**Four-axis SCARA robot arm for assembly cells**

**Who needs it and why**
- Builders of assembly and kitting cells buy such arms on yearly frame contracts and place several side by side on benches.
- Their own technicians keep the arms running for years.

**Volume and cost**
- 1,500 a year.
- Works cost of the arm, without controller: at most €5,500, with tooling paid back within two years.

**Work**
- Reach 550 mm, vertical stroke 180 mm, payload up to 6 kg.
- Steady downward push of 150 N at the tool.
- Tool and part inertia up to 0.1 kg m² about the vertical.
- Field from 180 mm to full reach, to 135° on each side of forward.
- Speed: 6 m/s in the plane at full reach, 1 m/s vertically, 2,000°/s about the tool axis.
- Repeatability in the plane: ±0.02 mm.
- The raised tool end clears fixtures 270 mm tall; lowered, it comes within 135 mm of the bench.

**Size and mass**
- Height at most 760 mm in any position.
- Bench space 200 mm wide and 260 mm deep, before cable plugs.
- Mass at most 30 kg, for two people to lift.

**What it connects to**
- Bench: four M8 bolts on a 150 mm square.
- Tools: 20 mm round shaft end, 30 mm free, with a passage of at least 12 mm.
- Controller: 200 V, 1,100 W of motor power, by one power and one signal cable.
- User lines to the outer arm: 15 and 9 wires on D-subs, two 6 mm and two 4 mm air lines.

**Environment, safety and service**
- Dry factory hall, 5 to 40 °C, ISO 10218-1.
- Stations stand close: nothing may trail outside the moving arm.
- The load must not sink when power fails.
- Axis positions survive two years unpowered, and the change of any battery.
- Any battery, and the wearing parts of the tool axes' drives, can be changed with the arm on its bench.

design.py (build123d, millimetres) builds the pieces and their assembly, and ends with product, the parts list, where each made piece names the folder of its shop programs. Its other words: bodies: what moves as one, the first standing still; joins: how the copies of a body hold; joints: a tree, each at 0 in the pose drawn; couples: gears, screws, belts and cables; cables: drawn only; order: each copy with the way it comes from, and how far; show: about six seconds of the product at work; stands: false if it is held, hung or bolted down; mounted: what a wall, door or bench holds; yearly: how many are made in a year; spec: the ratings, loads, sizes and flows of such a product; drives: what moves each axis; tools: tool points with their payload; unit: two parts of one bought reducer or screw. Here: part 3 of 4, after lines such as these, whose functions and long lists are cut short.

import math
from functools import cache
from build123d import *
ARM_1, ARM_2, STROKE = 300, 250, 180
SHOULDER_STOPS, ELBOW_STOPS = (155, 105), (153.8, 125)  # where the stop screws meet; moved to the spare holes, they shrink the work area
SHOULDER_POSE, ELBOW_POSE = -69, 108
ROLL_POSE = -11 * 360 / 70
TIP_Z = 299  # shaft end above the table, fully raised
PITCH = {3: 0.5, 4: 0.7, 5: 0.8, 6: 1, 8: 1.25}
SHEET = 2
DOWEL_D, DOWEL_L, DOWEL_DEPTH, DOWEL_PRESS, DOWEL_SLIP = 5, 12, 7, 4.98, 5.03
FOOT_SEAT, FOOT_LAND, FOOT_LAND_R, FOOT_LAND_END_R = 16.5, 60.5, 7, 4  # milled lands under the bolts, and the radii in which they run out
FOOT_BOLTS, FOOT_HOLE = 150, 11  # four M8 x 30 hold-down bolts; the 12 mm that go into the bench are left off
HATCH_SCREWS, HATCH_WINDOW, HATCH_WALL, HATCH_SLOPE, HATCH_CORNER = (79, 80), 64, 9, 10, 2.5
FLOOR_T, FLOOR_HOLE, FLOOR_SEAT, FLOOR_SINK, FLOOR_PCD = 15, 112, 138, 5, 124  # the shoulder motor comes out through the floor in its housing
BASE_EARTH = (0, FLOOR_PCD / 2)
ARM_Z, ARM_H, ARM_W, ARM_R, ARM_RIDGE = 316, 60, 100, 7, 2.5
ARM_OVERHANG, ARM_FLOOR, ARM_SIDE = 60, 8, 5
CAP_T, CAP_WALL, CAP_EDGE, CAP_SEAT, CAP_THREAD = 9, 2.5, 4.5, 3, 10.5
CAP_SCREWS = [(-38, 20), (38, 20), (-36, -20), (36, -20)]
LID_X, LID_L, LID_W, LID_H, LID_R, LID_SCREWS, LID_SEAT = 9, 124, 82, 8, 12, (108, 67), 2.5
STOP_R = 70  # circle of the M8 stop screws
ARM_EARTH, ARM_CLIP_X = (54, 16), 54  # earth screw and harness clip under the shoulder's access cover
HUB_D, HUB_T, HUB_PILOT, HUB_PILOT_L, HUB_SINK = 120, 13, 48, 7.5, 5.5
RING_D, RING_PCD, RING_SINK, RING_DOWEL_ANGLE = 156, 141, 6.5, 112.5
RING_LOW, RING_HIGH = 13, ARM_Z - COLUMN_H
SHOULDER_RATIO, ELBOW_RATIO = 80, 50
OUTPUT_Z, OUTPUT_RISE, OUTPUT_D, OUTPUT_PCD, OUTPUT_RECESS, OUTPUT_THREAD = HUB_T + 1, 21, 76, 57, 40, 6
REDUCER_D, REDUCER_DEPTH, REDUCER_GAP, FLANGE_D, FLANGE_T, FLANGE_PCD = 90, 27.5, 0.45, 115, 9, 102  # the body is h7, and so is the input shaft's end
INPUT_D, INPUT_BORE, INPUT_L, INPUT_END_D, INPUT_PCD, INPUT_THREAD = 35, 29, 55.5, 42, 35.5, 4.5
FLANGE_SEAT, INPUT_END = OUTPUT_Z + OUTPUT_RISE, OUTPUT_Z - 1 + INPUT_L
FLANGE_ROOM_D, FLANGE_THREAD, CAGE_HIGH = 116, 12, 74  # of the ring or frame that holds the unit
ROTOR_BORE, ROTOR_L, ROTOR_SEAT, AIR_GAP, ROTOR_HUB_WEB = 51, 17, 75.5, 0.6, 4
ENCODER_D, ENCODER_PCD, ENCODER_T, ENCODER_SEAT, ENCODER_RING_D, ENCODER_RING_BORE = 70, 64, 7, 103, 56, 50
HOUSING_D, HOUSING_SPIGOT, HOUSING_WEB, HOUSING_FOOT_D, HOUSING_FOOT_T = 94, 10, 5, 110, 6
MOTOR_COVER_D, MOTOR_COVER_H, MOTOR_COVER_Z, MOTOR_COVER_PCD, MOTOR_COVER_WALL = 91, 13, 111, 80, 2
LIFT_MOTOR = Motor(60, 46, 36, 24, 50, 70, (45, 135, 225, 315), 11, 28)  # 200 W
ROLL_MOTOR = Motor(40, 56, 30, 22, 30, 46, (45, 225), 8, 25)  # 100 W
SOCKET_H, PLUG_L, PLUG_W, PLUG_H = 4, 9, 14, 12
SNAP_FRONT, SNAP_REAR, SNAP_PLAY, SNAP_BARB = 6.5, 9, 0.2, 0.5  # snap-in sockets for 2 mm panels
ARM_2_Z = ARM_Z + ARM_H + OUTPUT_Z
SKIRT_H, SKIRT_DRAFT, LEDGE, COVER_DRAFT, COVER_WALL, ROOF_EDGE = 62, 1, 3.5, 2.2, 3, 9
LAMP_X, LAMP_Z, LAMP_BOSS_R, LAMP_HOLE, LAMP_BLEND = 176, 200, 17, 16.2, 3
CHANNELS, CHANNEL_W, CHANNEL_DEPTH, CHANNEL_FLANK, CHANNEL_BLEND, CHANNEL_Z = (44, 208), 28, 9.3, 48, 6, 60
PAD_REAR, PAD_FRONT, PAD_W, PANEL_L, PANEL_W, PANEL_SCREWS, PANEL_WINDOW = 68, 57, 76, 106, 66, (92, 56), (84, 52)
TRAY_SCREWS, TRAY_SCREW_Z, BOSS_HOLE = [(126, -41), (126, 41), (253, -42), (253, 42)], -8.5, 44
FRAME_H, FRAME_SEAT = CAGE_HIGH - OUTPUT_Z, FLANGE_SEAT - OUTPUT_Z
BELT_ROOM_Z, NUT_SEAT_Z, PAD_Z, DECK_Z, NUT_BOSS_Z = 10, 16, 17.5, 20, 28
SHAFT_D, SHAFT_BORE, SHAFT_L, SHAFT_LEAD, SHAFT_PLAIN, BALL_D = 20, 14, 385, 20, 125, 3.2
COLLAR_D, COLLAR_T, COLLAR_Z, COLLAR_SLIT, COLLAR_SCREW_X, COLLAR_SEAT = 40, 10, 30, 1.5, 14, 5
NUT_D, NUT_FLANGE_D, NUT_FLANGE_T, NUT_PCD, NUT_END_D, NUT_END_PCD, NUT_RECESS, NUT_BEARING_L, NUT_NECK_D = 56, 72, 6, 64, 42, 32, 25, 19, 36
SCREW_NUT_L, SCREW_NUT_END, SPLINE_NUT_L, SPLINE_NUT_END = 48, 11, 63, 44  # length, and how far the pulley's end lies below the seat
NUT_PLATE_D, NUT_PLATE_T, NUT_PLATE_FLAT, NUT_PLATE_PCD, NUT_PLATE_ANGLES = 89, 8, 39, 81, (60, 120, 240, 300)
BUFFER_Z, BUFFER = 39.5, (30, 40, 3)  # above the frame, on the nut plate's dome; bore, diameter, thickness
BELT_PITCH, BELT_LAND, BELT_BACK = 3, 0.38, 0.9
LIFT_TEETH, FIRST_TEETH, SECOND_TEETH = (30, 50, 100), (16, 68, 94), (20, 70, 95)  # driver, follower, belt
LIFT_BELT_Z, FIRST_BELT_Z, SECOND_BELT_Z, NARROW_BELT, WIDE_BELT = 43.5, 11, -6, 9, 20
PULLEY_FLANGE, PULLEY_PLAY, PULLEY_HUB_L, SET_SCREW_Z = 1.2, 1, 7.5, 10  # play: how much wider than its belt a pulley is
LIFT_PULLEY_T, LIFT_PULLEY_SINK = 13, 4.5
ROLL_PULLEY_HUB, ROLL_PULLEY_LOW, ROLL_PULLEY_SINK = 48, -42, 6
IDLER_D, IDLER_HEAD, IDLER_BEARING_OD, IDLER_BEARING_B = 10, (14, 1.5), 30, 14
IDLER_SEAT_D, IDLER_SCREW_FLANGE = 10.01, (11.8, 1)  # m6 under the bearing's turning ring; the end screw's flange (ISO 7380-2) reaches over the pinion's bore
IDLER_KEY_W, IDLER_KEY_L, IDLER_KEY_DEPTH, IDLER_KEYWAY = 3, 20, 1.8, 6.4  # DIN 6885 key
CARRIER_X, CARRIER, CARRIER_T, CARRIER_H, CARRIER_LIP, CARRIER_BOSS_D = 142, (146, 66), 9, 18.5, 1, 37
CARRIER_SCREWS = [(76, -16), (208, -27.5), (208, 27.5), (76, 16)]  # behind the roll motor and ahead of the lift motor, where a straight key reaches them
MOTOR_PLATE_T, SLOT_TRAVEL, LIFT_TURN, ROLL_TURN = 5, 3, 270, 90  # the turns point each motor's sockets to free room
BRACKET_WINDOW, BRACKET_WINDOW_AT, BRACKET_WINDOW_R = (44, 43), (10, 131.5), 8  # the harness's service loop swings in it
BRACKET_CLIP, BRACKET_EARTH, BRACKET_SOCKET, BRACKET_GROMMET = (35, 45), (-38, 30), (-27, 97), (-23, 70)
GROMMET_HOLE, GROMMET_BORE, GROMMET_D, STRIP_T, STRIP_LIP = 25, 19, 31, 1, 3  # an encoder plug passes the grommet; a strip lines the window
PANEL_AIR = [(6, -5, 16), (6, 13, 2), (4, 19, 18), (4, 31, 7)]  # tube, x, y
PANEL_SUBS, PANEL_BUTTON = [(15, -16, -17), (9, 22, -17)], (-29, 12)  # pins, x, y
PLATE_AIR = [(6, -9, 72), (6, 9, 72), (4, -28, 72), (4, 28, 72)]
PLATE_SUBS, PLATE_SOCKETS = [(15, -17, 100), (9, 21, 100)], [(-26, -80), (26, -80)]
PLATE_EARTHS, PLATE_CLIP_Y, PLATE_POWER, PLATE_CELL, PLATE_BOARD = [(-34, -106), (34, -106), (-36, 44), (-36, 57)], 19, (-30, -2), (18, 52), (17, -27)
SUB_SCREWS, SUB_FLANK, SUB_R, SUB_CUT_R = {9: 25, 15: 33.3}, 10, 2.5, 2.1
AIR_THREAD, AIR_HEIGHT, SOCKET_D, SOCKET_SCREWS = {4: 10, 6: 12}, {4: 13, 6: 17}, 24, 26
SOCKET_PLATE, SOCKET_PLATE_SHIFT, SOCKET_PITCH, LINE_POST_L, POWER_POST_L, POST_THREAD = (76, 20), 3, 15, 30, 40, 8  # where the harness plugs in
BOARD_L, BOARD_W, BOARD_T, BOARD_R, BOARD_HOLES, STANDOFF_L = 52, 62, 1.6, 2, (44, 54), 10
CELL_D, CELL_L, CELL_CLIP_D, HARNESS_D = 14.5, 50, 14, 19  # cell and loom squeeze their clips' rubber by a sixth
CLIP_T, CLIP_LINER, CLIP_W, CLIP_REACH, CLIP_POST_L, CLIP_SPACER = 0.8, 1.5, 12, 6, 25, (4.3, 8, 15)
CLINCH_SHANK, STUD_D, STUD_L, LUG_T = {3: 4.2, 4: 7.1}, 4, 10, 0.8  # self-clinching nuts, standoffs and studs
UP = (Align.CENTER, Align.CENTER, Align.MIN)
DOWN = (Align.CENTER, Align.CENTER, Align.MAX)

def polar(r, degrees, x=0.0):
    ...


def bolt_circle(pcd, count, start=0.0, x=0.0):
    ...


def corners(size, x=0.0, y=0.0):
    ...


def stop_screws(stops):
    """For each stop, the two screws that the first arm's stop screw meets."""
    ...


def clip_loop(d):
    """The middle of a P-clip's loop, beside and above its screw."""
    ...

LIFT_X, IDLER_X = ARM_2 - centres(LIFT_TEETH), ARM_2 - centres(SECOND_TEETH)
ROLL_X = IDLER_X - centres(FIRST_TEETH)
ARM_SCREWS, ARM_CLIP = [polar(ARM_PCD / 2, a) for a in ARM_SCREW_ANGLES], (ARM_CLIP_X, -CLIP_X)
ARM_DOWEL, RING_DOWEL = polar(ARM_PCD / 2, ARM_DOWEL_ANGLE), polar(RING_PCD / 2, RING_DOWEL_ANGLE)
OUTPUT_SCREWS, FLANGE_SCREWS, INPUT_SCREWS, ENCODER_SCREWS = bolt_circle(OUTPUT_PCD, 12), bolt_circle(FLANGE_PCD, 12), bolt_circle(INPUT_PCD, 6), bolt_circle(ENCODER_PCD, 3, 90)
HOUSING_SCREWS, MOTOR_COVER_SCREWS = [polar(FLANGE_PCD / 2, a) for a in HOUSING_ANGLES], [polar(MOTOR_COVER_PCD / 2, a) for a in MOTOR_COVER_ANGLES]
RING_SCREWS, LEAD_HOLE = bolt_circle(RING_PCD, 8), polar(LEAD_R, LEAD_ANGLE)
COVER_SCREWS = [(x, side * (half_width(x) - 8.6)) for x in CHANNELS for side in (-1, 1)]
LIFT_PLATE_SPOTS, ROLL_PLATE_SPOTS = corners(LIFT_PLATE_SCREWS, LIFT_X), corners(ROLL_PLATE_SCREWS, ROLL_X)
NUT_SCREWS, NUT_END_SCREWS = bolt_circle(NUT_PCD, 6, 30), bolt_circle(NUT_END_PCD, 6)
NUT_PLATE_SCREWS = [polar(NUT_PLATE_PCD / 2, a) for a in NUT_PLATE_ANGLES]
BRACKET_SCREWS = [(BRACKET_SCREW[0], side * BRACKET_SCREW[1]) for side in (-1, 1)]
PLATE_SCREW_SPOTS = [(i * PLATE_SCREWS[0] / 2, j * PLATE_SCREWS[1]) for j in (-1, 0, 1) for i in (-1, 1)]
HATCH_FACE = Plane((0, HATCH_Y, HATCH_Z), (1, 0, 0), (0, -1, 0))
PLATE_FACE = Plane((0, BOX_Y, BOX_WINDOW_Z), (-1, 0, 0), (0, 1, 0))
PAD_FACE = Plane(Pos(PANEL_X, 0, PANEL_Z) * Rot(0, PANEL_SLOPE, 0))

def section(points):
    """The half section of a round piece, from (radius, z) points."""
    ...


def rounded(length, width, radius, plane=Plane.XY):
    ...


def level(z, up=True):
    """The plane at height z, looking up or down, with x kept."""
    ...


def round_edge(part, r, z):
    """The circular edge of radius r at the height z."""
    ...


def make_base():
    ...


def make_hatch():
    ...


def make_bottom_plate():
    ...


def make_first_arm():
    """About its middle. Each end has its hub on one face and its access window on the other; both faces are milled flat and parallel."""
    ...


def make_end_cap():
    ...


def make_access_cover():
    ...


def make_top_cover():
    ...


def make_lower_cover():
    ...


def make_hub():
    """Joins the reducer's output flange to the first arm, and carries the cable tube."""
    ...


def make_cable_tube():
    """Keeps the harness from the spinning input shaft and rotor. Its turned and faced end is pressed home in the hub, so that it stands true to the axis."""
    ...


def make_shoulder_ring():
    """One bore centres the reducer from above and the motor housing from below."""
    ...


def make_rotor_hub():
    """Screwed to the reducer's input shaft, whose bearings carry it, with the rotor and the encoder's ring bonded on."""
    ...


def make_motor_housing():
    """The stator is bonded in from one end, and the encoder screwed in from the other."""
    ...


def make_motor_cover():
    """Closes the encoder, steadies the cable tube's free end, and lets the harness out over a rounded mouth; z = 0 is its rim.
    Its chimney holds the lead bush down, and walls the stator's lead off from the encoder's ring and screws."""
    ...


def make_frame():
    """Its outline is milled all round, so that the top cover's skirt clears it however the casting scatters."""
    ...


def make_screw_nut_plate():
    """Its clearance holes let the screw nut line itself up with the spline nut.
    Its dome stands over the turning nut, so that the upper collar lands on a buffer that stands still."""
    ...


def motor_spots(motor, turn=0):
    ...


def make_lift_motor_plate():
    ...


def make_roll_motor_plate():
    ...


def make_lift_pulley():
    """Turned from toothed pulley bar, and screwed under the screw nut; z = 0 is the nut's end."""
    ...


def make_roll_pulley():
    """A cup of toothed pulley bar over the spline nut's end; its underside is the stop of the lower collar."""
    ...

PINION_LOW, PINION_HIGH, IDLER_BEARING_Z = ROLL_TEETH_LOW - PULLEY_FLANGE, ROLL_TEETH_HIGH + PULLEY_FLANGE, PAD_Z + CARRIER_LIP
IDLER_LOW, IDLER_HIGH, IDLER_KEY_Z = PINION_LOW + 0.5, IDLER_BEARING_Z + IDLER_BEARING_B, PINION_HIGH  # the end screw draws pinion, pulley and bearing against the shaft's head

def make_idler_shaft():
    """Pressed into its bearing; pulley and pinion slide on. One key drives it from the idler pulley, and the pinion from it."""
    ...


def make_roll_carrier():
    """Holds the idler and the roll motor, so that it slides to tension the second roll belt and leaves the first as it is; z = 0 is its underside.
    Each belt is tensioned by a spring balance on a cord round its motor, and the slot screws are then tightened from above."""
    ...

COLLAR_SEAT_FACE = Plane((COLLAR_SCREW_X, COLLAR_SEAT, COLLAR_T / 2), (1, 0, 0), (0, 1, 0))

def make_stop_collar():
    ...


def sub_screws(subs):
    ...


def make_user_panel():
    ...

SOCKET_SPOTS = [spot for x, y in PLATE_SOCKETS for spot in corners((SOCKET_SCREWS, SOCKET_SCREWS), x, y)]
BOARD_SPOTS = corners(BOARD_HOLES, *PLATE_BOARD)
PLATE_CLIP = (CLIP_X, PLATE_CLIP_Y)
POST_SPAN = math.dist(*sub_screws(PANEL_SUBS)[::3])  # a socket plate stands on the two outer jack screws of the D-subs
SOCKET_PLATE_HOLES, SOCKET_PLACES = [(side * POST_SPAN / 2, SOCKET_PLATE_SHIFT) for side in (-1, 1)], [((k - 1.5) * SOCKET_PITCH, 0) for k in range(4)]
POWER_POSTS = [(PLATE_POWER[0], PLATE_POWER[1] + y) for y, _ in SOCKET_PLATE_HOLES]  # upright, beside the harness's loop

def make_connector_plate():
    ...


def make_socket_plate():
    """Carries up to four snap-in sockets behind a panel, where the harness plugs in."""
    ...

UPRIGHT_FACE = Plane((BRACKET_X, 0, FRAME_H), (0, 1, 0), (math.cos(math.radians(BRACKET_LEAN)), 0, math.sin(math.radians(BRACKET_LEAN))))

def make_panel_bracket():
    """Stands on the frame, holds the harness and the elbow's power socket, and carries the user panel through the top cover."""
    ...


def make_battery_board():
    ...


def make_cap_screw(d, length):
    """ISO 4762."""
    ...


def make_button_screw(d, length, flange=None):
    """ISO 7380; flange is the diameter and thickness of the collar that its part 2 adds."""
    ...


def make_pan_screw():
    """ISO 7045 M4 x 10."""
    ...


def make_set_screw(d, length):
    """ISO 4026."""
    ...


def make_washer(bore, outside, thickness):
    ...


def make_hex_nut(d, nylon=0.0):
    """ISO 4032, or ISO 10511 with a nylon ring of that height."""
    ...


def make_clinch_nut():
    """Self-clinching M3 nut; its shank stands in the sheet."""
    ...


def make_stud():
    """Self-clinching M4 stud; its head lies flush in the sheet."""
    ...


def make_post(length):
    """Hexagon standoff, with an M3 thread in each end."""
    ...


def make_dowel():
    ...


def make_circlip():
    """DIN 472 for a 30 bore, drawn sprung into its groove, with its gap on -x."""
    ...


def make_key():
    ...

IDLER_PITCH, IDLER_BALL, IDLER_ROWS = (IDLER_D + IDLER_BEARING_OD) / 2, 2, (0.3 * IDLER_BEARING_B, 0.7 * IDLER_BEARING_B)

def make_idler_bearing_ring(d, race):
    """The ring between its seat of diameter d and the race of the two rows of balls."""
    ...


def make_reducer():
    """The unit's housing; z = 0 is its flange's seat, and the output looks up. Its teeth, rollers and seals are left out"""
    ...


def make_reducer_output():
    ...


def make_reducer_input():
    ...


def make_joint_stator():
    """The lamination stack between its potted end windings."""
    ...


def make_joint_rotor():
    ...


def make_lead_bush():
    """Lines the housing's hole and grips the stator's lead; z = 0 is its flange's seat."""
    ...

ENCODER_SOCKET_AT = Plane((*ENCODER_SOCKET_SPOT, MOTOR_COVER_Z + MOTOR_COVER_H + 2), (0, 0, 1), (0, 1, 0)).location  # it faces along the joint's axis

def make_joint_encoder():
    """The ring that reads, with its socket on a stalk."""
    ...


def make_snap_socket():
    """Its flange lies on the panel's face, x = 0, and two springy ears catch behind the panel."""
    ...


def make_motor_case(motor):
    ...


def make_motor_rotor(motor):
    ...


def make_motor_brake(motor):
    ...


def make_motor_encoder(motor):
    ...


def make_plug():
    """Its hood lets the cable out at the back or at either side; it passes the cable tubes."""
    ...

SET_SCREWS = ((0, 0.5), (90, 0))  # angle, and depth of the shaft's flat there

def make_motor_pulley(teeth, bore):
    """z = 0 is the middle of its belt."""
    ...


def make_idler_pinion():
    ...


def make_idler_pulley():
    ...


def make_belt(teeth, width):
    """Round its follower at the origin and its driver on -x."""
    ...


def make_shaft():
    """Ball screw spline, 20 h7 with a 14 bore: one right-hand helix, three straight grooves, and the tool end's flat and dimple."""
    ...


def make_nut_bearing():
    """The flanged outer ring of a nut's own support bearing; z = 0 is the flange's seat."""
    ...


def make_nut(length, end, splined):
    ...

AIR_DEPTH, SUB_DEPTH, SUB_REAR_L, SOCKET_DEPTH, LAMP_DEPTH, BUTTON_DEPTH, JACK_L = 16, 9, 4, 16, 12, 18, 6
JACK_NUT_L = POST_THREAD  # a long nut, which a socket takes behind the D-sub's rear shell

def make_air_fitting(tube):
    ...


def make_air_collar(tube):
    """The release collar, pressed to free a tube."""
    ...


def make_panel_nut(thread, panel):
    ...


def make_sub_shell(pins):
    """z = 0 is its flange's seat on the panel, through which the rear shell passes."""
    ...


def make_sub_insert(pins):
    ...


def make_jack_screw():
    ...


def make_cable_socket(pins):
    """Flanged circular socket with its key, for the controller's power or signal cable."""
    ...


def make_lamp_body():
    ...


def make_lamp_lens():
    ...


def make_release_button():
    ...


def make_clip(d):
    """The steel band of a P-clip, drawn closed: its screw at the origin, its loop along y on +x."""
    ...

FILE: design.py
@cache
def make_clip_liner(d):
    # The lips by which the rubber grips its band are left out
    with BuildPart() as liner:
        with BuildSketch(Plane.XZ):
            with Locations(clip_loop(d)):
                Circle(d / 2 + CLIP_LINER)
                Circle(d / 2, mode=Mode.SUBTRACT)
        extrude(amount=CLIP_W / 2 + 1, both=True)
    return liner.part


def make_grommet():
    """z = 0 is the face of its panel."""
    with BuildPart() as grommet:
        with Locations((0, 0, SHEET / 2), (0, 0, -1.5 * SHEET)):
            Cylinder(GROMMET_D / 2, SHEET)
        fillet(grommet.edges(), 0.8)
        Cylinder(GROMMET_HOLE / 2, SHEET, align=DOWN)
        Hole(GROMMET_BORE / 2)
        fillet([round_edge(grommet, GROMMET_BORE / 2, z) for z in (SHEET, -2 * SHEET)], 0.4)
    return grommet.part


def make_edge_strip():
    """A channel, laid round the bracket's window with its ends butted; z = 0 is the face of its panel."""
    def outline(grow, z):
        return rounded(BRACKET_WINDOW[0] + 2 * grow, BRACKET_WINDOW[1] + 2 * grow, BRACKET_WINDOW_R + grow, level(z))

    with BuildPart() as strip:
        extrude([outline(STRIP_LIP, z) for z in (0, -SHEET - STRIP_T)], amount=STRIP_T)
        extrude(outline(0, 0), amount=-SHEET)
        extrude(outline(-STRIP_T, 0), amount=SHEET + STRIP_T, both=True, mode=Mode.SUBTRACT)
    return strip.part


def make_cell():
    with BuildPart() as cell:
        revolve(section([(0, -CELL_L / 2), (CELL_D / 2, -CELL_L / 2, 0.5), (CELL_D / 2, CELL_L / 2, 0.5), (0, CELL_L / 2)]), Axis.Z)
    return cell.part


def make_earth_lug():
    with BuildPart() as lug:
        Cylinder(4.25, LUG_T, align=UP)
        Box(8, 3.4, LUG_T, align=(Align.MIN, Align.CENTER, Align.MIN))
        Hole(2.15)
        with Locations(Plane((7, 0, 2), z_dir=(1, 0, 0))):
            Cylinder(2, 9, align=UP)
    return lug.part


# ---- Where each link and unit stands
FLIP = Rot(180, 0, 0)
FIRST = Rot(0, 0, SHOULDER_POSE - 90) * Pos(0, 0, ARM_Z)  # the first arm's underside, on the shoulder axis
SECOND = FIRST * Pos(ARM_1, 0, ARM_2_Z - ARM_Z) * Rot(0, 0, ELBOW_POSE)
NOSE = SECOND * Pos(ARM_2, 0, 0)
ROLLED = NOSE * Rot(0, 0, ROLL_POSE)
QUILL = ROLLED * Pos(0, 0, TIP_Z - ARM_2_Z)
SHOULDER_CASE, SHOULDER_HUB = Pos(0, 0, ARM_Z) * Rot(0, 0, 90) * FLIP, FIRST * FLIP
ELBOW_CASE, ELBOW_HUB = SECOND * Pos(0, 0, -OUTPUT_Z), FIRST * Pos(ARM_1, 0, ARM_H) * Rot(0, 0, 180)
CASES, HUBS, SEATED = (SHOULDER_CASE, ELBOW_CASE), (SHOULDER_HUB, ELBOW_HUB), Pos(0, 0, FLANGE_SEAT) * FLIP
CAPS = [FIRST * Plane((ARM_1 / 2 + way * (ARM_1 / 2 + ARM_OVERHANG), 0, ARM_H / 2), (0, way, 0), (way, 0, 0)).location for way in (-1, 1)]
LIDS = [FIRST * Pos(LID_X, 0, ARM_H), FIRST * Pos(ARM_1 - LID_X, 0, 0) * FLIP]
LIFT_AT = SECOND * Pos(LIFT_X, 0, FRAME_H + MOTOR_PLATE_T)
ROLL_AT = SECOND * Pos(ROLL_X, 0, PAD_Z + CARRIER_T + MOTOR_PLATE_T)
LIFT_CASE, ROLL_CASE, IDLER_AT = LIFT_AT * Rot(0, 0, LIFT_TURN), ROLL_AT * Rot(0, 0, ROLL_TURN), SECOND * Pos(IDLER_X, 0, 0)
LIFT_PULLEY_AT, ROLL_PULLEY_AT = SECOND * Pos(LIFT_X, 0, LIFT_BELT_Z), SECOND * Pos(ROLL_X, 0, FIRST_BELT_Z)
SET_SCREW_PLACES = [pulley * Rot(0, 0, turn) * Pos(motor.shaft_d / 2 + 4 - flat, 0, SET_SCREW_Z) * Rot(0, 90, 0)
                    for pulley, motor in ((LIFT_PULLEY_AT, LIFT_MOTOR), (ROLL_PULLEY_AT, ROLL_MOTOR)) for turn, flat in SET_SCREWS]
COLLARS = [QUILL * Pos(0, 0, COLLAR_Z) * Rot(0, 0, -45), QUILL * Pos(0, 0, SHAFT_L - COLLAR_T)]
HATCH, PLATE, PANEL = HATCH_FACE.location, PLATE_FACE.location, SECOND * PAD_FACE.location
USER_LINES = ((PLATE, PLATE_AIR, PLATE_SUBS), (PANEL, PANEL_AIR, PANEL_SUBS))
AIR = {d: [face * Pos(x, y, SHEET) for face, air, _ in USER_LINES for tube, x, y in air if tube == d] for d in AIR_THREAD}

SUBS = {n: [face * Pos(x, y, SHEET) for face, _, subs in USER_LINES for pins, x, y in subs if pins == n] for n in SUB_SCREWS}
SOCKETS = [PLATE * Pos(x, y, SHEET) for x, y in PLATE_SOCKETS]
BUTTON, LAMP = PANEL * Pos(*PANEL_BUTTON, SHEET), SECOND * Pos(LAMP_X, 0, LAMP_Z)
BOARD = PLATE * Pos(*PLATE_BOARD, SHEET - STANDOFF_L) * FLIP
CELL_CLIP, UPRIGHT = PLATE * Pos(*PLATE_CELL) * FLIP * Rot(0, 0, 90), SECOND * UPRIGHT_FACE.location * Pos(0, 0, SHEET)
CELL = CELL_CLIP * Pos(clip_loop(CELL_CLIP_D)[0], 0, clip_loop(CELL_CLIP_D)[1]) * Rot(90, 0, 0)
CLIPS = [PLATE * Pos(*PLATE_CLIP, SHEET - CLIP_POST_L) * FLIP * Rot(0, 0, 180), SHOULDER_HUB * Pos(*ARM_CLIP, -ARM_FLOOR - CLIP_SPACER[2]) * FLIP * Rot(0, 0, -90),
         UPRIGHT * Pos(*BRACKET_CLIP) * Rot(0, 0, 180)]
POSTS = [(PLATE, sub_screws(PLATE_SUBS)[::3], LINE_POST_L), (PANEL, sub_screws(PANEL_SUBS)[::3], LINE_POST_L), (PLATE, POWER_POSTS, POWER_POST_L)]
SOCKET_PLATES = [face * Plane(left, Vector(right) - Vector(left), (0, 0, 1)).location * Pos(POST_SPAN / 2, SOCKET_PLATE_SHIFT, -length) * FLIP for face, (left, right), length in POSTS]
BASE_LINES, PANEL_LINES, BASE_POWER = [[plate * Plane((x, y, SHEET), (0, 0, 1), (1, 0, 0)).location for x, y in SOCKET_PLACES] for plate in SOCKET_PLATES]
LINE_SOCKETS = [*BASE_LINES[:2], BASE_LINES[3], *PANEL_LINES]  # 15 wires, button, 9 wires; and behind the user panel 15 wires, button, lamp, 9 wires
MOTOR_SOCKETS = [UPRIGHT * Plane(BRACKET_SOCKET, (0, 0, 1), (0, 1, 0)).location, *BASE_POWER]  # the elbow's on the bracket; shoulder, elbow, lift and roll behind the connector plate
MOTORS = [(LIFT_CASE, LIFT_MOTOR), (ROLL_CASE, ROLL_MOTOR)]
LINE_PLUGS, SNAPPED_PLUGS = [[socket * Pos(SNAP_FRONT, 0, 0) for socket in sockets] for sockets in (LINE_SOCKETS, MOTOR_SOCKETS)]
POWER_PLUGS = SNAPPED_PLUGS[:1] + [place * Pos(motor.side / 2 + SOCKET_H, 0, motor.power_z) for place, motor in MOTORS] + SNAPPED_PLUGS[1:]  # three in the second arm, four at the connector plate
ENCODER_PLUGS = [case * ENCODER_SOCKET_AT for case in CASES] + [place * Pos(motor.side / 2 + SOCKET_H, 0, motor.encoder_z) for place, motor in MOTORS]
STUD_EARTHS = [PLATE * Pos(x, y) * FLIP * Rot(0, 0, 180 * (x > 0)) for x, y in PLATE_EARTHS] + [UPRIGHT * Pos(*BRACKET_EARTH)]
SCREWED_EARTHS = [Pos(*BASE_EARTH, FLOOR_T), SHOULDER_HUB * Pos(*ARM_EARTH, -ARM_FLOOR) * FLIP]
STUDS = [(CELL_CLIP, 2 * CLIP_T), *[(place, LUG_T) for place in STUD_EARTHS], (CLIPS[2], 2 * CLIP_T)]  # with what each nut clamps
CLINCH_NUTS = [PLATE * Pos(x, y) * FLIP for x, y in SOCKET_SPOTS] + [PANEL * Pos(x, y, -COVER_WALL - SHEET) * FLIP for x, y in corners(PANEL_SCREWS)]
JACKS = [face * Pos(x, y) for face, _, subs in USER_LINES for x, y in sub_screws(subs)]
FEET = [Pos(x, y, FOOT_SEAT) for x, y in corners((FOOT_BOLTS, FOOT_BOLTS))]
STOPS = ([hub * Pos(STOP_R, 0, 0) for hub in HUBS] + [SHOULDER_CASE * Pos(x, y, RING_LOW) * FLIP for x, y in stop_screws(SHOULDER_STOPS[:1])]
         + [SECOND * Pos(x, y, 0) * FLIP for x, y in stop_screws(ELBOW_STOPS[:1])])
SLOTTED = [SECOND * Pos(x, y, z) for spots, z in ((CARRIER_SCREWS, PAD_Z + CARRIER_T), (ROLL_PLATE_SPOTS, PAD_Z + CARRIER_T + MOTOR_PLATE_T), (LIFT_PLATE_SPOTS, FRAME_H + MOTOR_PLATE_T)) for x, y in spots]
M4_WASHER, M8_WASHER, IDLER_WASHER = (4.3, 9, 0.8), (8.4, 16, 1.6), (5.3, 15, 1)

if __name__ == "__main__":
    assembly = Compound(children=[
        Location() * make_base(),  # Base-1
        Pos(0, 0, FLOOR_SINK - SHEET) * make_bottom_plate(),  # Bottom plate-1
        *[Pos(x, y, FLOOR_SINK - SHEET) * FLIP * make_button_screw(4, 10) for x, y in bolt_circle(FLOOR_PCD, 4, 45)],  # Bottom plate screw
        *[place * make_washer(*M8_WASHER) for place in FEET],  # Foot washer
        *[place * Pos(0, 0, M8_WASHER[2]) * make_cap_screw(8, FOOT_SEAT + M8_WASHER[2]) for place in FEET],  # Foot bolt
        HATCH * make_hatch(),  # Hatch-1
        *[HATCH * Pos(x, y, SHEET) * make_cap_screw(4, 10) for x, y in corners(HATCH_SCREWS)],  # Hatch screw
        # Shoulder and elbow: copy 1 is the shoulder's
        SHOULDER_CASE * make_shoulder_ring(),  # Shoulder ring-1
        SHOULDER_CASE * Pos(*RING_DOWEL, RING_HIGH - DOWEL_L / 2) * make_dowel(),  # Ring dowel-1
        *[SHOULDER_CASE * Pos(x, y, RING_LOW + RING_SINK) * FLIP * make_cap_screw(6, 20) for x, y in RING_SCREWS],  # Ring screw
        SHOULDER_CASE * SEATED * make_reducer(),  # Shoulder reducer-1
        SHOULDER_HUB * SEATED * make_reducer_output(),  # Shoulder reducer output-1
        SHOULDER_CASE * SEATED * make_reducer_input(),  # Shoulder reducer input-1
        ELBOW_CASE * SEATED * make_reducer(),  # Elbow reducer-1
        ELBOW_HUB * SEATED * make_reducer_output(),  # Elbow reducer output-1
        ELBOW_CASE * SEATED * make_reducer_input(),  # Elbow reducer input-1
        *[case * Pos(x, y, FLANGE_SEAT - FLANGE_T) * FLIP * make_cap_screw(4, 20) for case in CASES for x, y in FLANGE_SCREWS],  # Reducer screw
        *[hub * make_hub() for hub in HUBS],  # Hub
        *[hub * make_cable_tube() for hub in HUBS],  # Cable tube
        *[hub * Pos(*ARM_DOWEL, -DOWEL_L / 2) * make_dowel() for hub in HUBS],  # Hub dowel
        *[hub * Pos(x, y, HUB_SINK) * FLIP * make_cap_screw(4, 14) for hub in HUBS for x, y in OUTPUT_SCREWS],  # Hub screw
        *[case * make_rotor_hub() for case in CASES],  # Rotor hub
        *[case * make_joint_rotor() for case in CASES],  # Joint rotor
        *[case * Pos(0, 0, ENCODER_SEAT) * make_washer(ENCODER_RING_BORE, ENCODER_RING_D, ENCODER_T) for case in CASES],  # Encoder ring
        *[case * Pos(x, y, INPUT_END + ROTOR_HUB_WEB) * make_cap_screw(3, 8) for case in CASES for x, y in INPUT_SCREWS],  # Rotor screw
        *[case * make_motor_housing() for case in CASES],  # Motor housing
        *[case * make_joint_stator() for case in CASES],  # Joint stator
        *[case * Pos(*LEAD_HOLE, MOTOR_COVER_Z) * make_lead_bush() for case in CASES],  # Lead bush
        *[case * make_joint_encoder() for case in CASES],  # Joint encoder
        *[case * Pos(x, y, ENCODER_SEAT + ENCODER_T) * make_cap_screw(3, 12) for case in CASES for x, y in ENCODER_SCREWS],  # Encoder screw
        *[case * Pos(x, y, CAGE_HIGH + HOUSING_FOOT_T) * make_cap_screw(4, 14) for case in CASES for x, y in HOUSING_SCREWS],  # Housing screw
        *[case * Pos(0, 0, MOTOR_COVER_Z) * make_motor_cover() for case in CASES],  # Motor cover
        *[case * Pos(x, y, MOTOR_COVER_Z + LID_SEAT) * make_cap_screw(3, 8) for case in CASES for x, y in MOTOR_COVER_SCREWS],  # Motor cover screw
        *[place * make_washer(*M8_WASHER) for place in STOPS],  # Stop washer
        *[place * Pos(0, 0, M8_WASHER[2]) * make_cap_screw(8, 12) for place in STOPS],  # Stop screw
        # First arm
        FIRST * Pos(ARM_1 / 2, 0, ARM_H / 2) * make_first_arm(),  # First arm-1
        *[hub * Pos(x, y, -ARM_FLOOR) * FLIP * make_cap_screw(6, 20) for hub in HUBS for x, y in ARM_SCREWS],  # Arm screw
        *[place * make_end_cap() for place in CAPS],  # End cap
        *[place * Pos(x, y, CAP_SEAT) * make_cap_screw(4, 12) for place in CAPS for x, y in CAP_SCREWS],  # End cap screw
        *[place * make_access_cover() for place in LIDS],  # Access cover
        *[place * Pos(x, y, LID_SEAT) * make_cap_screw(3, 8) for place in LIDS for x, y in corners(LID_SCREWS)],  # Access cover screw
        # Second arm
        SECOND * make_frame(),  # Frame-1
        SECOND * make_top_cover(),  # Top cover-1
        *[SECOND * Pos(x, y, CHANNEL_Z) * make_pan_screw() for x, y in COVER_SCREWS],  # Top cover screw
        SECOND * make_lower_cover(),  # Lower cover-1
        *[SECOND * Pos(x, y, -LID_SEAT) * FLIP * make_cap_screw(3, 10) for x, y in TRAY_SCREWS],  # Lower cover screw
        # Ball screw spline
        QUILL * make_shaft(),  # Shaft-1
        *[place * make_stop_collar() for place in COLLARS],  # Stop collar
        *[place * COLLAR_SEAT_FACE.location * make_cap_screw(4, 16) for place in COLLARS],  # Collar screw
        NOSE * Pos(0, 0, NUT_SEAT_Z) * make_nut_bearing(),  # Spline nut bearing-1
        ROLLED * Pos(0, 0, NUT_SEAT_Z) * make_nut(SPLINE_NUT_L, SPLINE_NUT_END, True),  # Spline nut-1
        NOSE * Pos(0, 0, FRAME_H) * make_nut_bearing(),  # Screw nut bearing-1
        NOSE * Pos(0, 0, FRAME_H) * make_nut(SCREW_NUT_L, SCREW_NUT_END, False),  # Screw nut-1
        *[NOSE * Pos(x, y, z - NUT_FLANGE_T) * FLIP * make_cap_screw(4, 14) for z in (NUT_SEAT_Z, FRAME_H) for x, y in NUT_SCREWS],  # Nut flange screw
        NOSE * Pos(0, 0, FRAME_H) * make_screw_nut_plate(),  # Screw nut plate-1
        *[NOSE * Pos(x, y, FRAME_H + NUT_PLATE_T) * make_cap_screw(4, 16) for x, y in NUT_PLATE_SCREWS],  # Nut plate screw
        NOSE * Pos(0, 0, FRAME_H + BUFFER_Z) * make_washer(*BUFFER),  # Buffer-1
        # Lift drive
        NOSE * Pos(0, 0, FRAME_H - SCREW_NUT_END) * make_lift_pulley(),  # Lift pulley-1
        *[NOSE * Pos(x, y, FRAME_H - SCREW_NUT_END - LIFT_PULLEY_T + LIFT_PULLEY_SINK) * FLIP * make_cap_screw(4, 16) for x, y in NUT_END_SCREWS],  # Lift pulley screw
        NOSE * Pos(0, 0, LIFT_BELT_Z) * make_belt(LIFT_TEETH, NARROW_BELT),  # Lift belt-1
        LIFT_AT * Pos(0, 0, -MOTOR_PLATE_T) * make_lift_motor_plate(),  # Lift motor plate-1
        LIFT_CASE * make_motor_case(LIFT_MOTOR),  # Lift motor-1
        LIFT_AT * make_motor_rotor(LIFT_MOTOR),  # Lift rotor-1
        LIFT_CASE * make_motor_brake(LIFT_MOTOR),  # Lift brake-1
        LIFT_CASE * make_motor_encoder(LIFT_MOTOR),  # Lift encoder-1
        *[LIFT_CASE * Pos(x, y, LIFT_MOTOR.flange_t) * make_cap_screw(4, 10) for x, y in motor_spots(LIFT_MOTOR)],  # Lift motor screw
        LIFT_PULLEY_AT * make_motor_pulley(LIFT_TEETH, LIFT_MOTOR.shaft_d),  # Lift motor pulley-1
        # Roll drive
        ROLLED * make_roll_pulley(),  # Roll pulley-1
        *[ROLLED * Pos(x, y, ROLL_PULLEY_LOW + ROLL_PULLEY_SINK) * FLIP * make_cap_screw(4, 16) for x, y in NUT_END_SCREWS],  # Roll pulley screw
        NOSE * Pos(0, 0, SECOND_BELT_Z) * make_belt(SECOND_TEETH, WIDE_BELT),  # Second roll belt-1
        IDLER_AT * Pos(0, 0, FIRST_BELT_Z) * make_belt(FIRST_TEETH, NARROW_BELT),  # First roll belt-1
        IDLER_AT * make_idler_shaft(),  # Idler shaft-1
        IDLER_AT * make_idler_pulley(),  # Idler pulley-1
        IDLER_AT * make_idler_pinion(),  # Idler pinion-1
        IDLER_AT * Pos(IDLER_D / 2 - IDLER_KEY_DEPTH, 0, IDLER_KEY_Z) * Rot(0, 90, 0) * make_key(),  # Idler key-1
        SECOND * Pos(0, 0, PAD_Z) * make_roll_carrier(),  # Roll carrier-1
        IDLER_AT * Pos(0, 0, IDLER_BEARING_Z) * make_idler_bearing_ring(IDLER_BEARING_OD, IDLER_PITCH / 2 + 0.1),  # Idler bearing outer ring-1
        IDLER_AT * Pos(0, 0, IDLER_BEARING_Z) * make_idler_bearing_ring(IDLER_D, IDLER_PITCH / 2),  # Idler bearing inner ring-1
        IDLER_AT * Pos(0, 0, IDLER_HIGH) * make_circlip(),  # Idler circlip-1
        IDLER_AT * Pos(0, 0, PINION_LOW) * FLIP * make_washer(*IDLER_WASHER),  # Idler washer-1
        IDLER_AT * Pos(0, 0, PINION_LOW - IDLER_WASHER[2]) * FLIP * make_button_screw(5, 10, IDLER_SCREW_FLANGE),  # Idler screw-1
        ROLL_AT * Pos(0, 0, -MOTOR_PLATE_T) * make_roll_motor_plate(),  # Roll motor plate-1
        ROLL_CASE * make_motor_case(ROLL_MOTOR),  # Roll motor-1
        ROLL_AT * make_motor_rotor(ROLL_MOTOR),  # Roll rotor-1
        ROLL_CASE * make_motor_brake(ROLL_MOTOR),  # Roll brake-1
        ROLL_CASE * make_motor_encoder(ROLL_MOTOR),  # Roll encoder-1
        *[ROLL_CASE * Pos(x, y, ROLL_MOTOR.flange_t) * make_cap_screw(4, 10) for x, y in motor_spots(ROLL_MOTOR)],  # Roll motor screw
        ROLL_PULLEY_AT * make_motor_pulley(FIRST_TEETH, ROLL_MOTOR.shaft_d),  # Roll motor pulley-1
        *[place * make_set_screw(4, 4) for place in SET_SCREW_PLACES],  # Set screw
        *[place * make_washer(*M4_WASHER) for place in SLOTTED],  # Slot washer
        *[place * Pos(0, 0, M4_WASHER[2]) * make_cap_screw(4, 18) for place in SLOTTED[:4]],  # Carrier screw
        *[place * Pos(0, 0, M4_WASHER[2]) * make_cap_screw(4, 14) for place in SLOTTED[4:]],  # Slot screw
        # Panels and electrics: the first copies are the connector plate's
        PLATE * make_connector_plate(),  # Connector plate-1
        *[PLATE * Pos(x, y, SHEET) * make_cap_screw(4, 10) for x, y in PLATE_SCREW_SPOTS],  # Connector plate screw
        SECOND * make_panel_bracket(),  # Panel bracket-1
        *[SECOND * Pos(x, y, FRAME_H + SHEET) * make_cap_screw(4, 10) for x, y in BRACKET_SCREWS],  # Bracket screw
        UPRIGHT * Pos(*BRACKET_GROMMET) * make_grommet(),  # Grommet-1
        UPRIGHT * Pos(*BRACKET_WINDOW_AT) * make_edge_strip(),  # Edge strip-1
        PANEL * make_user_panel(),  # User panel-1
        *[PANEL * Pos(x, y, SHEET) * make_button_screw(3, 10) for x, y in corners(PANEL_SCREWS)],  # Panel screw
        *[place * make_air_fitting(6) for place in AIR[6]],  # Large air fitting
        *[place * make_air_collar(6) for place in AIR[6]],  # Large air collar
        *[place * make_panel_nut(AIR_THREAD[6], SHEET) for place in AIR[6]],  # Large air nut
        *[place * make_air_fitting(4) for place in AIR[4]],  # Small air fitting
        *[place * make_air_collar(4) for place in AIR[4]],  # Small air collar
        *[place * make_panel_nut(AIR_THREAD[4], SHEET) for place in AIR[4]],  # Small air nut
        *[place * make_sub_shell(15) for place in SUBS[15]],  # Large D-sub shell
        *[place * make_sub_insert(15) for place in SUBS[15]],  # Large D-sub insert
        *[place * make_sub_shell(9) for place in SUBS[9]],  # Small D-sub shell
        *[place * make_sub_insert(9) for place in SUBS[9]],  # Small D-sub insert
        *[place * Pos(0, 0, SHEET + 1) * make_jack_screw() for place in JACKS],  # Jack screw
        *[place * FLIP * make_post(JACK_NUT_L) for place in JACKS[1:3] + JACKS[5:7]],  # Jack nut
        *[face * Pos(x, y) * FLIP * make_post(length) for face, spots, length in POSTS[:2] for x, y in spots],  # Line post
        *[PLATE * Pos(x, y) * FLIP * make_post(POWER_POST_L) for x, y in POWER_POSTS],  # Power post
        *[PLATE * Pos(x, y, SHEET) * make_button_screw(3, 8) for x, y in POWER_POSTS],  # Post screw
        *[place * make_socket_plate() for place in SOCKET_PLATES],  # Socket plate
        *[place * Pos(x, y, SHEET) * make_button_screw(3, 8) for place in SOCKET_PLATES for x, y in SOCKET_PLATE_HOLES],  # Socket plate screw
        *[place * make_snap_socket() for place in MOTOR_SOCKETS],  # Motor socket
        *[place * make_snap_socket() for place in LINE_SOCKETS],  # Line socket
        SOCKETS[0] * make_cable_socket(18),  # Power socket-1
        SOCKETS[1] * make_cable_socket(24),  # Signal socket-1
        *[PLATE * Pos(x, y, SHEET + 2.5) * make_button_screw(3, 6) for x, y in SOCKET_SPOTS],  # Socket screw
        *[place * make_clinch_nut() for place in CLINCH_NUTS],  # Clinch nut
        *[place * Pos(0, 0, -SHEET) * make_stud() for place, _ in STUDS],  # Stud
        *[place * Pos(0, 0, grip) * make_hex_nut(4, nylon=1.8) for place, grip in STUDS],  # Stud nut
        *[place * make_earth_lug() for place in STUD_EARTHS + SCREWED_EARTHS],  # Earth lug
        *[place * Pos(0, 0, LUG_T) * make_button_screw(4, 8) for place in SCREWED_EARTHS],  # Earth screw
        *[PLATE * Pos(x, y, SHEET) * FLIP * make_washer(3, CLINCH_SHANK[3], STANDOFF_L) for x, y in BOARD_SPOTS],  # Board standoff
        BOARD * make_battery_board(),  # Battery board-1
        *[BOARD * Pos(x, y, BOARD_T) * make_button_screw(3, 6) for x, y in corners(BOARD_HOLES)],  # Board screw
        CELL * make_cell(),  # Lithium cell-1
        CELL_CLIP * make_clip(CELL_CLIP_D),  # Cell clip-1
        CELL_CLIP * make_clip_liner(CELL_CLIP_D),  # Cell clip liner-1
        PLATE * Pos(*PLATE_CLIP, SHEET) * FLIP * make_washer(4, CLINCH_SHANK[4], CLIP_POST_L),  # Clip standoff-1
        *[place * make_clip(HARNESS_D) for place in CLIPS],  # Harness clip
        *[place * make_clip_liner(HARNESS_D) for place in CLIPS],  # Harness clip liner
        CLIPS[0] * Pos(0, 0, 2 * CLIP_T) * make_button_screw(4, 8),  # Clip screw-1
        CLIPS[1] * FLIP * make_washer(*CLIP_SPACER),  # Clip spacer-1
        CLIPS[1] * Pos(0, 0, 2 * CLIP_T) * make_cap_screw(4, 22),  # Arm clip screw-1
        *[place * make_plug() for place in POWER_PLUGS],  # Power plug
        *[place * make_plug() for place in ENCODER_PLUGS],  # Encoder plug
        *[place * make_plug() for place in LINE_PLUGS],  # Line plug
        LAMP * make_lamp_body(),  # Lamp-1
        LAMP * make_lamp_lens(),  # Lamp lens-1
        LAMP * make_panel_nut(16, COVER_WALL),  # Lamp nut-1
        BUTTON * make_release_button(),  # Brake release button-1
        BUTTON * make_panel_nut(12, SHEET),  # Button nut-1
    ])


# ---- The product
def at(place, x=0.0, y=0.0, z=0.0):
    return [round(v, 3) for v in (place * Pos(x, y, z)).position]


def way(place, x=0.0, y=0.0, z=1.0):
    return [round(v, 6) for v in ((place * Pos(x, y, z)).position - place.position).normalized()]


def copies(name, count, lot=0):
    """The names of count copies; lot 1 is the next count of them."""
    return [f"{name}-{lot * count + k + 1}" for k in range(count)]


def threads(spots, d, low, high, male=False, pitch=None):
    return [{"male": male, "d": d, "pitch": pitch or PITCH[d], "from": [x, y, low], "to": [x, y, high]} for x, y in spots]


def made(name, material, finish):
    return name, {"folder": name.lower().replace(" ", "_"), "material": material, "finish": finish}


def bought(name, material, finish, grams, **more):
    return {"bought": name, "material": material, "finish": finish, "grams": grams, **more}


WHITE_PAINT, WHITE_PLASTIC, BAR = "#e9eaec paint", "#e9eaec plastic", "aluminium 6061-T6"
MADE = dict([
    made("Base", "aluminium A356", WHITE_PAINT), made("Frame", "aluminium A356", WHITE_PAINT), made("First arm", "aluminium 6063-T6", "#9d9e98 anodised aluminium"),
    made("Top cover", "ABS", WHITE_PLASTIC), made("Lower cover", "ABS", WHITE_PLASTIC), made("End cap", "ABS", "#d9dadc plastic"), made("Access cover", "ABS", "#c4c5c4 plastic"),
    made("Shoulder ring", BAR, "nickel"), made("Hub", "steel C45", "nickel"), made("Stop collar", "steel C45", "nickel"),
    made("Idler shaft", "alloy steel 42CrMo4", "blackened steel"), made("Cable tube", "stainless steel 304", "stainless steel"), made("Motor cover", "PA6 V0", "black plastic"),
    *[made(name, BAR, "aluminium") for name in ("Rotor hub", "Motor housing", "Screw nut plate", "Roll carrier")],
    *[made(name, BAR, "anodised aluminium") for name in ("Lift pulley", "Roll pulley")],
    *[made(name, "mild steel S235", "zinc steel") for name in ("Lift motor plate", "Roll motor plate")],
    *[made(name, "steel DC01", "zinc steel") for name in ("Bottom plate", "Connector plate", "Socket plate", "Panel bracket")],
    made("Hatch", "stainless steel 304", "stainless steel"), made("User panel", "steel DC01", WHITE_PAINT), made("Battery board", "FR4", "green plastic"),
])

# Screws of the joints and drives are of class 12.9, and are set with medium thread locker, as are the set screws and jack nuts.
STANDARD = {
    "ISO4762 M3x8": ["Access cover screw", "Rotor screw", "Motor cover screw"], "ISO4762 M3x10": ["Lower cover screw"], "ISO4762 M3x12": ["Encoder screw"],
    "ISO4762 M4x10": ["Hatch screw", "Lift motor screw", "Roll motor screw", "Connector plate screw", "Bracket screw"], "ISO4762 M4x12": ["End cap screw"],
    "ISO4762 M4x14": ["Hub screw", "Housing screw", "Nut flange screw", "Slot screw"], "ISO4762 M4x16": ["Collar screw", "Nut plate screw", "Lift pulley screw", "Roll pulley screw"],
    "ISO4762 M4x18": ["Carrier screw"], "ISO4762 M4x20": ["Reducer screw"], "ISO4762 M4x22": ["Arm clip screw"], "ISO4762 M6x20": ["Ring screw", "Arm screw"],
    "ISO4762 M8x12": ["Stop screw"], "ISO7380 M3x6": ["Socket screw", "Board screw"], "ISO7380 M3x8": ["Post screw", "Socket plate screw"], "ISO7380 M3x10": ["Panel screw"],
    "ISO7380 M4x8": ["Clip screw", "Earth screw"], "ISO7380 M4x10": ["Bottom plate screw"], "ISO7045 M4x10": ["Top cover screw"], "ISO4026 M4x4": ["Set screw"],
    "ISO7089 M4": ["Slot washer"], "ISO7089 M8": ["Stop washer", "Foot washer"], "ISO2338 5x12": ["Ring dowel", "Hub dowel"], "STANDOFF M3x10": ["Board standoff"], "STANDOFF M4x25": ["Clip standoff"],
    "CLINCH M3": ["Clinch nut"], "STUD M4x10": ["Stud"], "ISO10511 M4": ["Stud nut"],
}
PLATED = ("Hatch screw", "Stop screw", "Ring screw", "End cap screw", "Access cover screw", "Top cover screw", "Lower cover screw", "Panel screw", "Connector plate screw", "Socket screw", "Post screw", "Earth screw")
REDUCERS = {"Shoulder": f"strain wave reducer, hollow unit 25, {SHOULDER_RATIO} to 1, 63 N m, bore 29", "Elbow": f"strain wave reducer, hollow unit 25, {ELBOW_RATIO} to 1, 39 N m, bore 29, oil filled 7500 rpm"}
JOINT_MOTOR = "frameless servo motor 85 x 13, bore 51, 200 V 400 W, 1.27 N m, 6000 rpm, with sleeved flying lead"
JOINT_ENCODER = "hollow ring encoder 70 x 7, bore 50, 21 bit absolute with turn counter, 5 V"
IDLER_BEARING = "double row angular ball bearing 3200, 10 x 30 x 14, sealed, 7.6 kN"
SERVO_200 = "AC servo motor 200 V 200 W, 0.64 N m, 60 flange, with 24 V holding brake 1.3 N m and 21 bit absolute encoder"
SERVO_100 = "AC servo motor 200 V 100 W, 0.32 N m, 40 flange, with 24 V holding brake 0.32 N m and 21 bit absolute encoder"
SCREW_SPLINE = "ball screw spline 20 x 20, hollow, 385 long, with rotary screw nut and spline nut, 6.1 kN"
LAMP_UNIT, BUTTON_UNIT = "dome indicator lamp 16 mm, LED, 24 V DC, amber, with push-on terminals", "momentary button switch, 12 mm bush, 24 V 2 A"
UNITS = {
    **{name: entry for joint, unit in REDUCERS.items() for name, entry in (
        (f"{joint} reducer", bought(unit, "alloy steel", "grey steel", 1428)),
        (f"{joint} reducer output", bought(unit, "bearing steel", "ground steel", 420, threads=threads(OUTPUT_SCREWS, 4, OUTPUT_RISE, OUTPUT_RISE - OUTPUT_THREAD))),
        (f"{joint} reducer input", bought(unit, "alloy steel", "bright steel", 200, threads=threads(INPUT_SCREWS, 3, FLANGE_SEAT - INPUT_END, FLANGE_SEAT - INPUT_END + INPUT_THREAD))))},
    "Joint stator": bought(JOINT_MOTOR, "electrical steel and copper", "grey steel", 332), "Joint rotor": bought(JOINT_MOTOR, "steel and magnets", "nickel", 120),
    "Joint encoder": bought(JOINT_ENCODER, "PBT-GF30", "dark red plastic", 24), "Encoder ring": bought(JOINT_ENCODER, "stainless steel 430", "stainless steel", 26),
    "Idler bearing outer ring": bought(IDLER_BEARING, "bearing steel", "ground steel", 30), "Idler bearing inner ring": bought(IDLER_BEARING, "bearing steel", "ground steel", 20),
    "Idler circlip": bought("bore circlip DIN 472 30 x 1.2, groove 31.4 x 1.3", "spring steel", "blackened steel", 1.95, flexible=True),
    "Lift motor": bought(SERVO_200, "aluminium, iron and copper", "black paint", 520), "Lift rotor": bought(SERVO_200, "steel", "bright steel", 220),
    "Lift brake": bought(SERVO_200, "steel", "zinc steel", 520), "Lift encoder": bought(SERVO_200, "PBT-GF30", "dark red plastic", 80),
    "Roll motor": bought(SERVO_100, "aluminium, iron and copper", "black paint", 310), "Roll rotor": bought(SERVO_100, "steel", "bright steel", 120),
    "Roll brake": bought(SERVO_100, "steel", "zinc steel", 210), "Roll encoder": bought(SERVO_100, "PBT-GF30", "dark red plastic", 40),
    "Shaft": bought(SCREW_SPLINE, "hardened shaft steel", "ground steel", 445),
    "Screw nut": bought(SCREW_SPLINE, "bearing steel", "ground steel", 370, threads=threads(NUT_END_SCREWS, 4, -SCREW_NUT_END, 10 - SCREW_NUT_END)),
    "Spline nut": bought(SCREW_SPLINE, "bearing steel", "ground steel", 440, threads=threads(NUT_END_SCREWS, 4, -SPLINE_NUT_END, 10 - SPLINE_NUT_END)),
    "Screw nut bearing": bought(SCREW_SPLINE, "bearing steel", "ground steel", 230), "Spline nut bearing": bought(SCREW_SPLINE, "bearing steel", "ground steel", 230),
    "Buffer": bought("polyurethane buffer ring 30 x 40 x 3, 90 Shore A", "rubber", "#c98a2b rubber", 2),
    **{name: bought(f"timing belt high-torque round-tooth 3GT, 3 mm, {width} wide, endless, {teeth[2] * BELT_PITCH} long, {teeth[2]} teeth, working pull {20 * width} N", "rubber", "black rubber", grams, flexible=True)
       for name, teeth, width, grams in (("Lift belt", LIFT_TEETH, NARROW_BELT, 6), ("First roll belt", FIRST_TEETH, NARROW_BELT, 6), ("Second roll belt", SECOND_TEETH, WIDE_BELT, 13))},
    "Idler pinion": bought(f"timing pulley 3GT, {SECOND_TEETH[0]} teeth, {WIDE_BELT} mm belt, flanged, bore {IDLER_D} with keyway", "steel C45", "blackened steel", 34),
    "Idler pulley": bought(f"timing pulley 3GT, {FIRST_TEETH[1]} teeth, {NARROW_BELT} mm belt, bore {IDLER_D} with keyway", "aluminium 6061", "aluminium", 88),
    **{f"{name} motor pulley": bought(f"timing pulley 3GT, {teeth} teeth, {NARROW_BELT} mm belt, flanged, bore {bore}", "aluminium 6061", "aluminium", grams,
                                      threads=[{"male": False, "d": 4, "pitch": 0.7, "from": [*polar(bore / 2 - flat, turn), SET_SCREW_Z], "to": [*polar(bore / 2 + 4, turn), SET_SCREW_Z]} for turn, flat in SET_SCREWS])
       for name, teeth, bore, grams in (("Lift", LIFT_TEETH[0], LIFT_MOTOR.shaft_d, 21), ("Roll", FIRST_TEETH[0], ROLL_MOTOR.shaft_d, 7))},
    "Foot bolt": bought("M8 hold-down bolt with socket head, drawn down to the bench's face", "alloy steel", "zinc steel", 13, threads=threads([(0, 0)], 8, 0, -FOOT_SEAT - M8_WASHER[2], True)),
    "Idler key": bought("parallel key DIN6885 A 3 x 3 x 20, steel C45", "steel C45", "bright steel", 1.37),
    "Idler screw": bought("flanged button head screw ISO 7380-2 M5 x 10, class 10.9, with locking patch", "alloy steel", "blackened steel", 2.8, threads=threads([(0, 0)], 5, 0, -10, True)),
    "Idler washer": bought("large or penny washer ISO7093 M5, 15 x 1, zinc steel", "mild steel", "zinc steel", 1.2),
    **{name: entry for size, tube in (("Large", 6), ("Small", 4)) for unit in [f"push-in pneumatic bulkhead union M{AIR_THREAD[tube]}, {tube} mm tube, 10 bar"] for name, entry in (
        (f"{size} air fitting", bought(unit, "brass", "nickel", 3 * tube, threads=threads([(0, 0)], AIR_THREAD[tube], 0, -AIR_DEPTH, True, 1))),
        (f"{size} air collar", bought(unit, "acetal", "black plastic", 0.5)),
        (f"{size} air nut", bought(f"panel nut M{AIR_THREAD[tube]} x 1", "brass", "nickel", 1.3, threads=threads([(0, 0)], AIR_THREAD[tube], -SHEET, -SHEET - 3, pitch=1))))},
    **{f"{size} D-sub {part}": bought(f"D-sub socket, {pins} pins, 30 V 1 A", material, finish, pins / 4)
       for size, pins in (("Large", 15), ("Small", 9)) for part, material, finish in (("shell", "steel", "nickel"), ("insert", "PBT-GF30", "black plastic"))},
    "Jack nut": bought(f"hexagon spacer nut M3 x {JACK_NUT_L}, 5.5 across flats, tapped through", "brass", "nickel", 1.3, threads=threads([(0, 0)], 3, 0, JACK_NUT_L)),
    "Jack screw": bought("D-sub jack screw M3 x 6", "brass", "nickel", 1, threads=threads([(0, 0)], 3, 0, -JACK_L, True)),
    "Power socket": bought("circular connector 24 mm, flanged, keyed, 18 pins, 250 V 10 A", "zinc", "nickel", 45),
    "Signal socket": bought("circular connector 24 mm, flanged, keyed, 24 pins, 60 V 3 A", "zinc", "nickel", 45),
    "Power plug": bought("motor power plug, keyed and latching, 6 pins, 250 V 9 A", "PA6", "black plastic", 4), "Encoder plug": bought("servo encoder plug, keyed and latching, 7 pins", "PA6", "grey plastic", 4),
    "Motor socket": bought("snap-in panel socket for a motor power plug, 6 pins, 250 V 9 A", "PA6", "black plastic", 4),
    "Line plug": bought("signal plug, keyed and latching, 16 pins, 50 V 1 A", "PA6", "white plastic", 3), "Line socket": bought("snap-in panel socket for a signal plug, 16 pins, 50 V 1 A", "PA6", "white plastic", 3),
    **{name: bought(f"hexagon standoff M3 x {length}, female-female, 5.5 across flats, brass", "brass", "nickel", grams, threads=threads([(0, 0)], 3, 0, POST_THREAD) + threads([(0, 0)], 3, length, length - POST_THREAD))
       for name, length, grams in (("Line post", LINE_POST_L, 5.9), ("Power post", POWER_POST_L, 8.1))},
    "Earth lug": bought("crimp ring terminal M4, 0.5-1.5 mm2", "copper, tinned", "tin", 0.8),
    "Lithium cell": bought("primary lithium cell ER14505, 3.6 V, 2.6 Ah, with lead and plug", "nickel steel can with filling", "#6a4a9a plastic", 18),
    **{name: entry for clip, d, band, liner in (("Cell clip", CELL_CLIP_D, 6.3, 1.5), ("Harness clip", HARNESS_D, 7.4, 2)) for unit in [f"P-clip {d} mm, band {CLIP_W} wide, rubber-lined steel, M4"] for name, entry in (
        (clip, bought(unit, "mild steel", "zinc steel", band)), (f"{clip} liner", bought(unit, "rubber EPDM", "black rubber", liner, flexible=True)))},
    "Clip spacer": bought("aluminium round spacer M4 x 15, plain, outside 8", "aluminium 6061", "aluminium", 1.45),
    "Grommet": bought("rubber grommet for a 25 mm hole, 25 x 19, 2 mm panel", "rubber", "black rubber", 2.99, flexible=True),
    "Edge strip": bought("flexible grommet strip for 2 mm sheet, sold by the metre, cut to 160", "rubber EPDM", "black rubber", 2, flexible=True),
    "Lead bush": bought("flanged silicone cable bush for a 6 mm hole, bore 4, flange 8", "silicone rubber", "black rubber", 0.3, flexible=True),
    "Lamp": bought(LAMP_UNIT, "PC", "chrome", 9, threads=threads([(0, 0)], 16, 0, -LAMP_DEPTH, True, 1)), "Lamp lens": bought(LAMP_UNIT, "PC", "#e0560f plastic", 3),
    "Lamp nut": bought("panel nut M16 x 1", "brass", "nickel", 2.5, threads=threads([(0, 0)], 16, -COVER_WALL, -COVER_WALL - 3, pitch=1)),
    "Brake release button": bought(BUTTON_UNIT, "stainless steel 304", "stainless steel", 6, threads=threads([(0, 0)], 12, 0, -12, True, 0.75)),
    "Button nut": bought("panel nut M12 x 0.75", "brass", "nickel", 1.1, threads=threads([(0, 0)], 12, -SHEET, -SHEET - 3, pitch=0.75)),
}


def hub_parts(k, name):
    """What turns with the first arm in the shoulder (0) or elbow (1)."""
    return [f"{name} reducer output-1", *[f"{piece}-{k + 1}" for piece in ("Hub", "Hub dowel", "Cable tube", "Stop washer", "Stop screw", "End cap", "Access cover")],
            *copies("Hub screw", 12, k), *copies("Arm screw", 6, k), *copies("End cap screw", 4, k), *copies("Access cover screw", 4, k)]


def rotor_parts(k, name):
    return [f"{name} reducer input-1", *[f"{piece}-{k + 1}" for piece in ("Rotor hub", "Joint rotor", "Encoder ring")], *copies("Rotor screw", 6, k)]


def ones(*names):
    return [f"{name}-1" for name in names]


def twos(*names):
    return [f"{name}-2" for name in names]


AIR_PARTS = [f"{size} air {part}" for size in ("Large", "Small") for part in ("fitting", "collar", "nut")]
BODIES = {
    "base": ["Base-1"],
    "first arm": [*ones("First arm", "Clip spacer", "Arm clip screw"), *twos("Earth screw", "Harness clip", "Harness clip liner"), "Earth lug-7", *hub_parts(0, "Shoulder"), *hub_parts(1, "Elbow")],
    "second arm": [
        *ones("Frame", "Top cover", "Lower cover", "Elbow reducer", "Spline nut bearing", "Screw nut bearing", "Screw nut plate", "Buffer",
              "Lift motor plate", "Lift motor", "Lift brake", "Lift encoder", "Lift belt", "Roll motor plate", "Roll motor", "Roll brake", "Roll encoder", "First roll belt", "Second roll belt",
              "Roll carrier", "Idler bearing outer ring", "Idler circlip", "Panel bracket", "Grommet", "Edge strip", "Motor socket", "User panel", "Lamp", "Lamp lens", "Lamp nut", "Brake release button", "Button nut"),
        *twos("Motor housing", "Joint stator", "Lead bush", "Joint encoder", "Motor cover", "Socket plate", "Large D-sub shell", "Large D-sub insert", "Small D-sub shell", "Small D-sub insert"),
        *[copy for name, count in (("Reducer screw", 12), ("Housing screw", 4), ("Encoder screw", 3), ("Motor cover screw", 3), ("Jack screw", 4), ("Jack nut", 2), ("Line post", 2), ("Socket plate screw", 2),
                                   *[(part, 2) for part in AIR_PARTS]) for copy in copies(name, count, 1)],
        *[copy for name, count in (("Top cover screw", 4), ("Lower cover screw", 4), ("Nut flange screw", 12), ("Nut plate screw", 4), ("Lift motor screw", 4), ("Roll motor screw", 2),
                                   ("Slot washer", 12), ("Carrier screw", 4), ("Slot screw", 8), ("Bracket screw", 2), ("Panel screw", 4)) for copy in copies(name, count)],
        *copies("Clinch nut", 4, 2), *copies("Stud", 7)[5:], *copies("Stud nut", 7)[5:], "Earth lug-5", "Harness clip-3", "Harness clip liner-3",
        *copies("Stop washer", 2, 2), *copies("Stop screw", 2, 2), *copies("Power plug", 3), *copies("Encoder plug", 4)[1:], *copies("Line socket", 7)[3:], *copies("Line plug", 7)[3:]],
    "spline nut": [*ones("Spline nut", "Roll pulley"), *copies("Roll pulley screw", 6)],
    "shaft": ["Shaft-1", *copies("Stop collar", 2), *copies("Collar screw", 2)],
    "screw nut": [*ones("Screw nut", "Lift pulley"), *copies("Lift pulley screw", 6)],
    "idler": ones("Idler shaft", "Idler pulley", "Idler pinion", "Idler key", "Idler bearing inner ring", "Idler washer", "Idler screw"),
    "shoulder rotor": rotor_parts(0, "Shoulder"),
    "elbow rotor": rotor_parts(1, "Elbow"),
    "lift rotor": [*ones("Lift rotor", "Lift motor pulley"), *copies("Set screw", 2)],
    "roll rotor": [*ones("Roll rotor", "Roll motor pulley"), *copies("Set screw", 2, 1)],
}
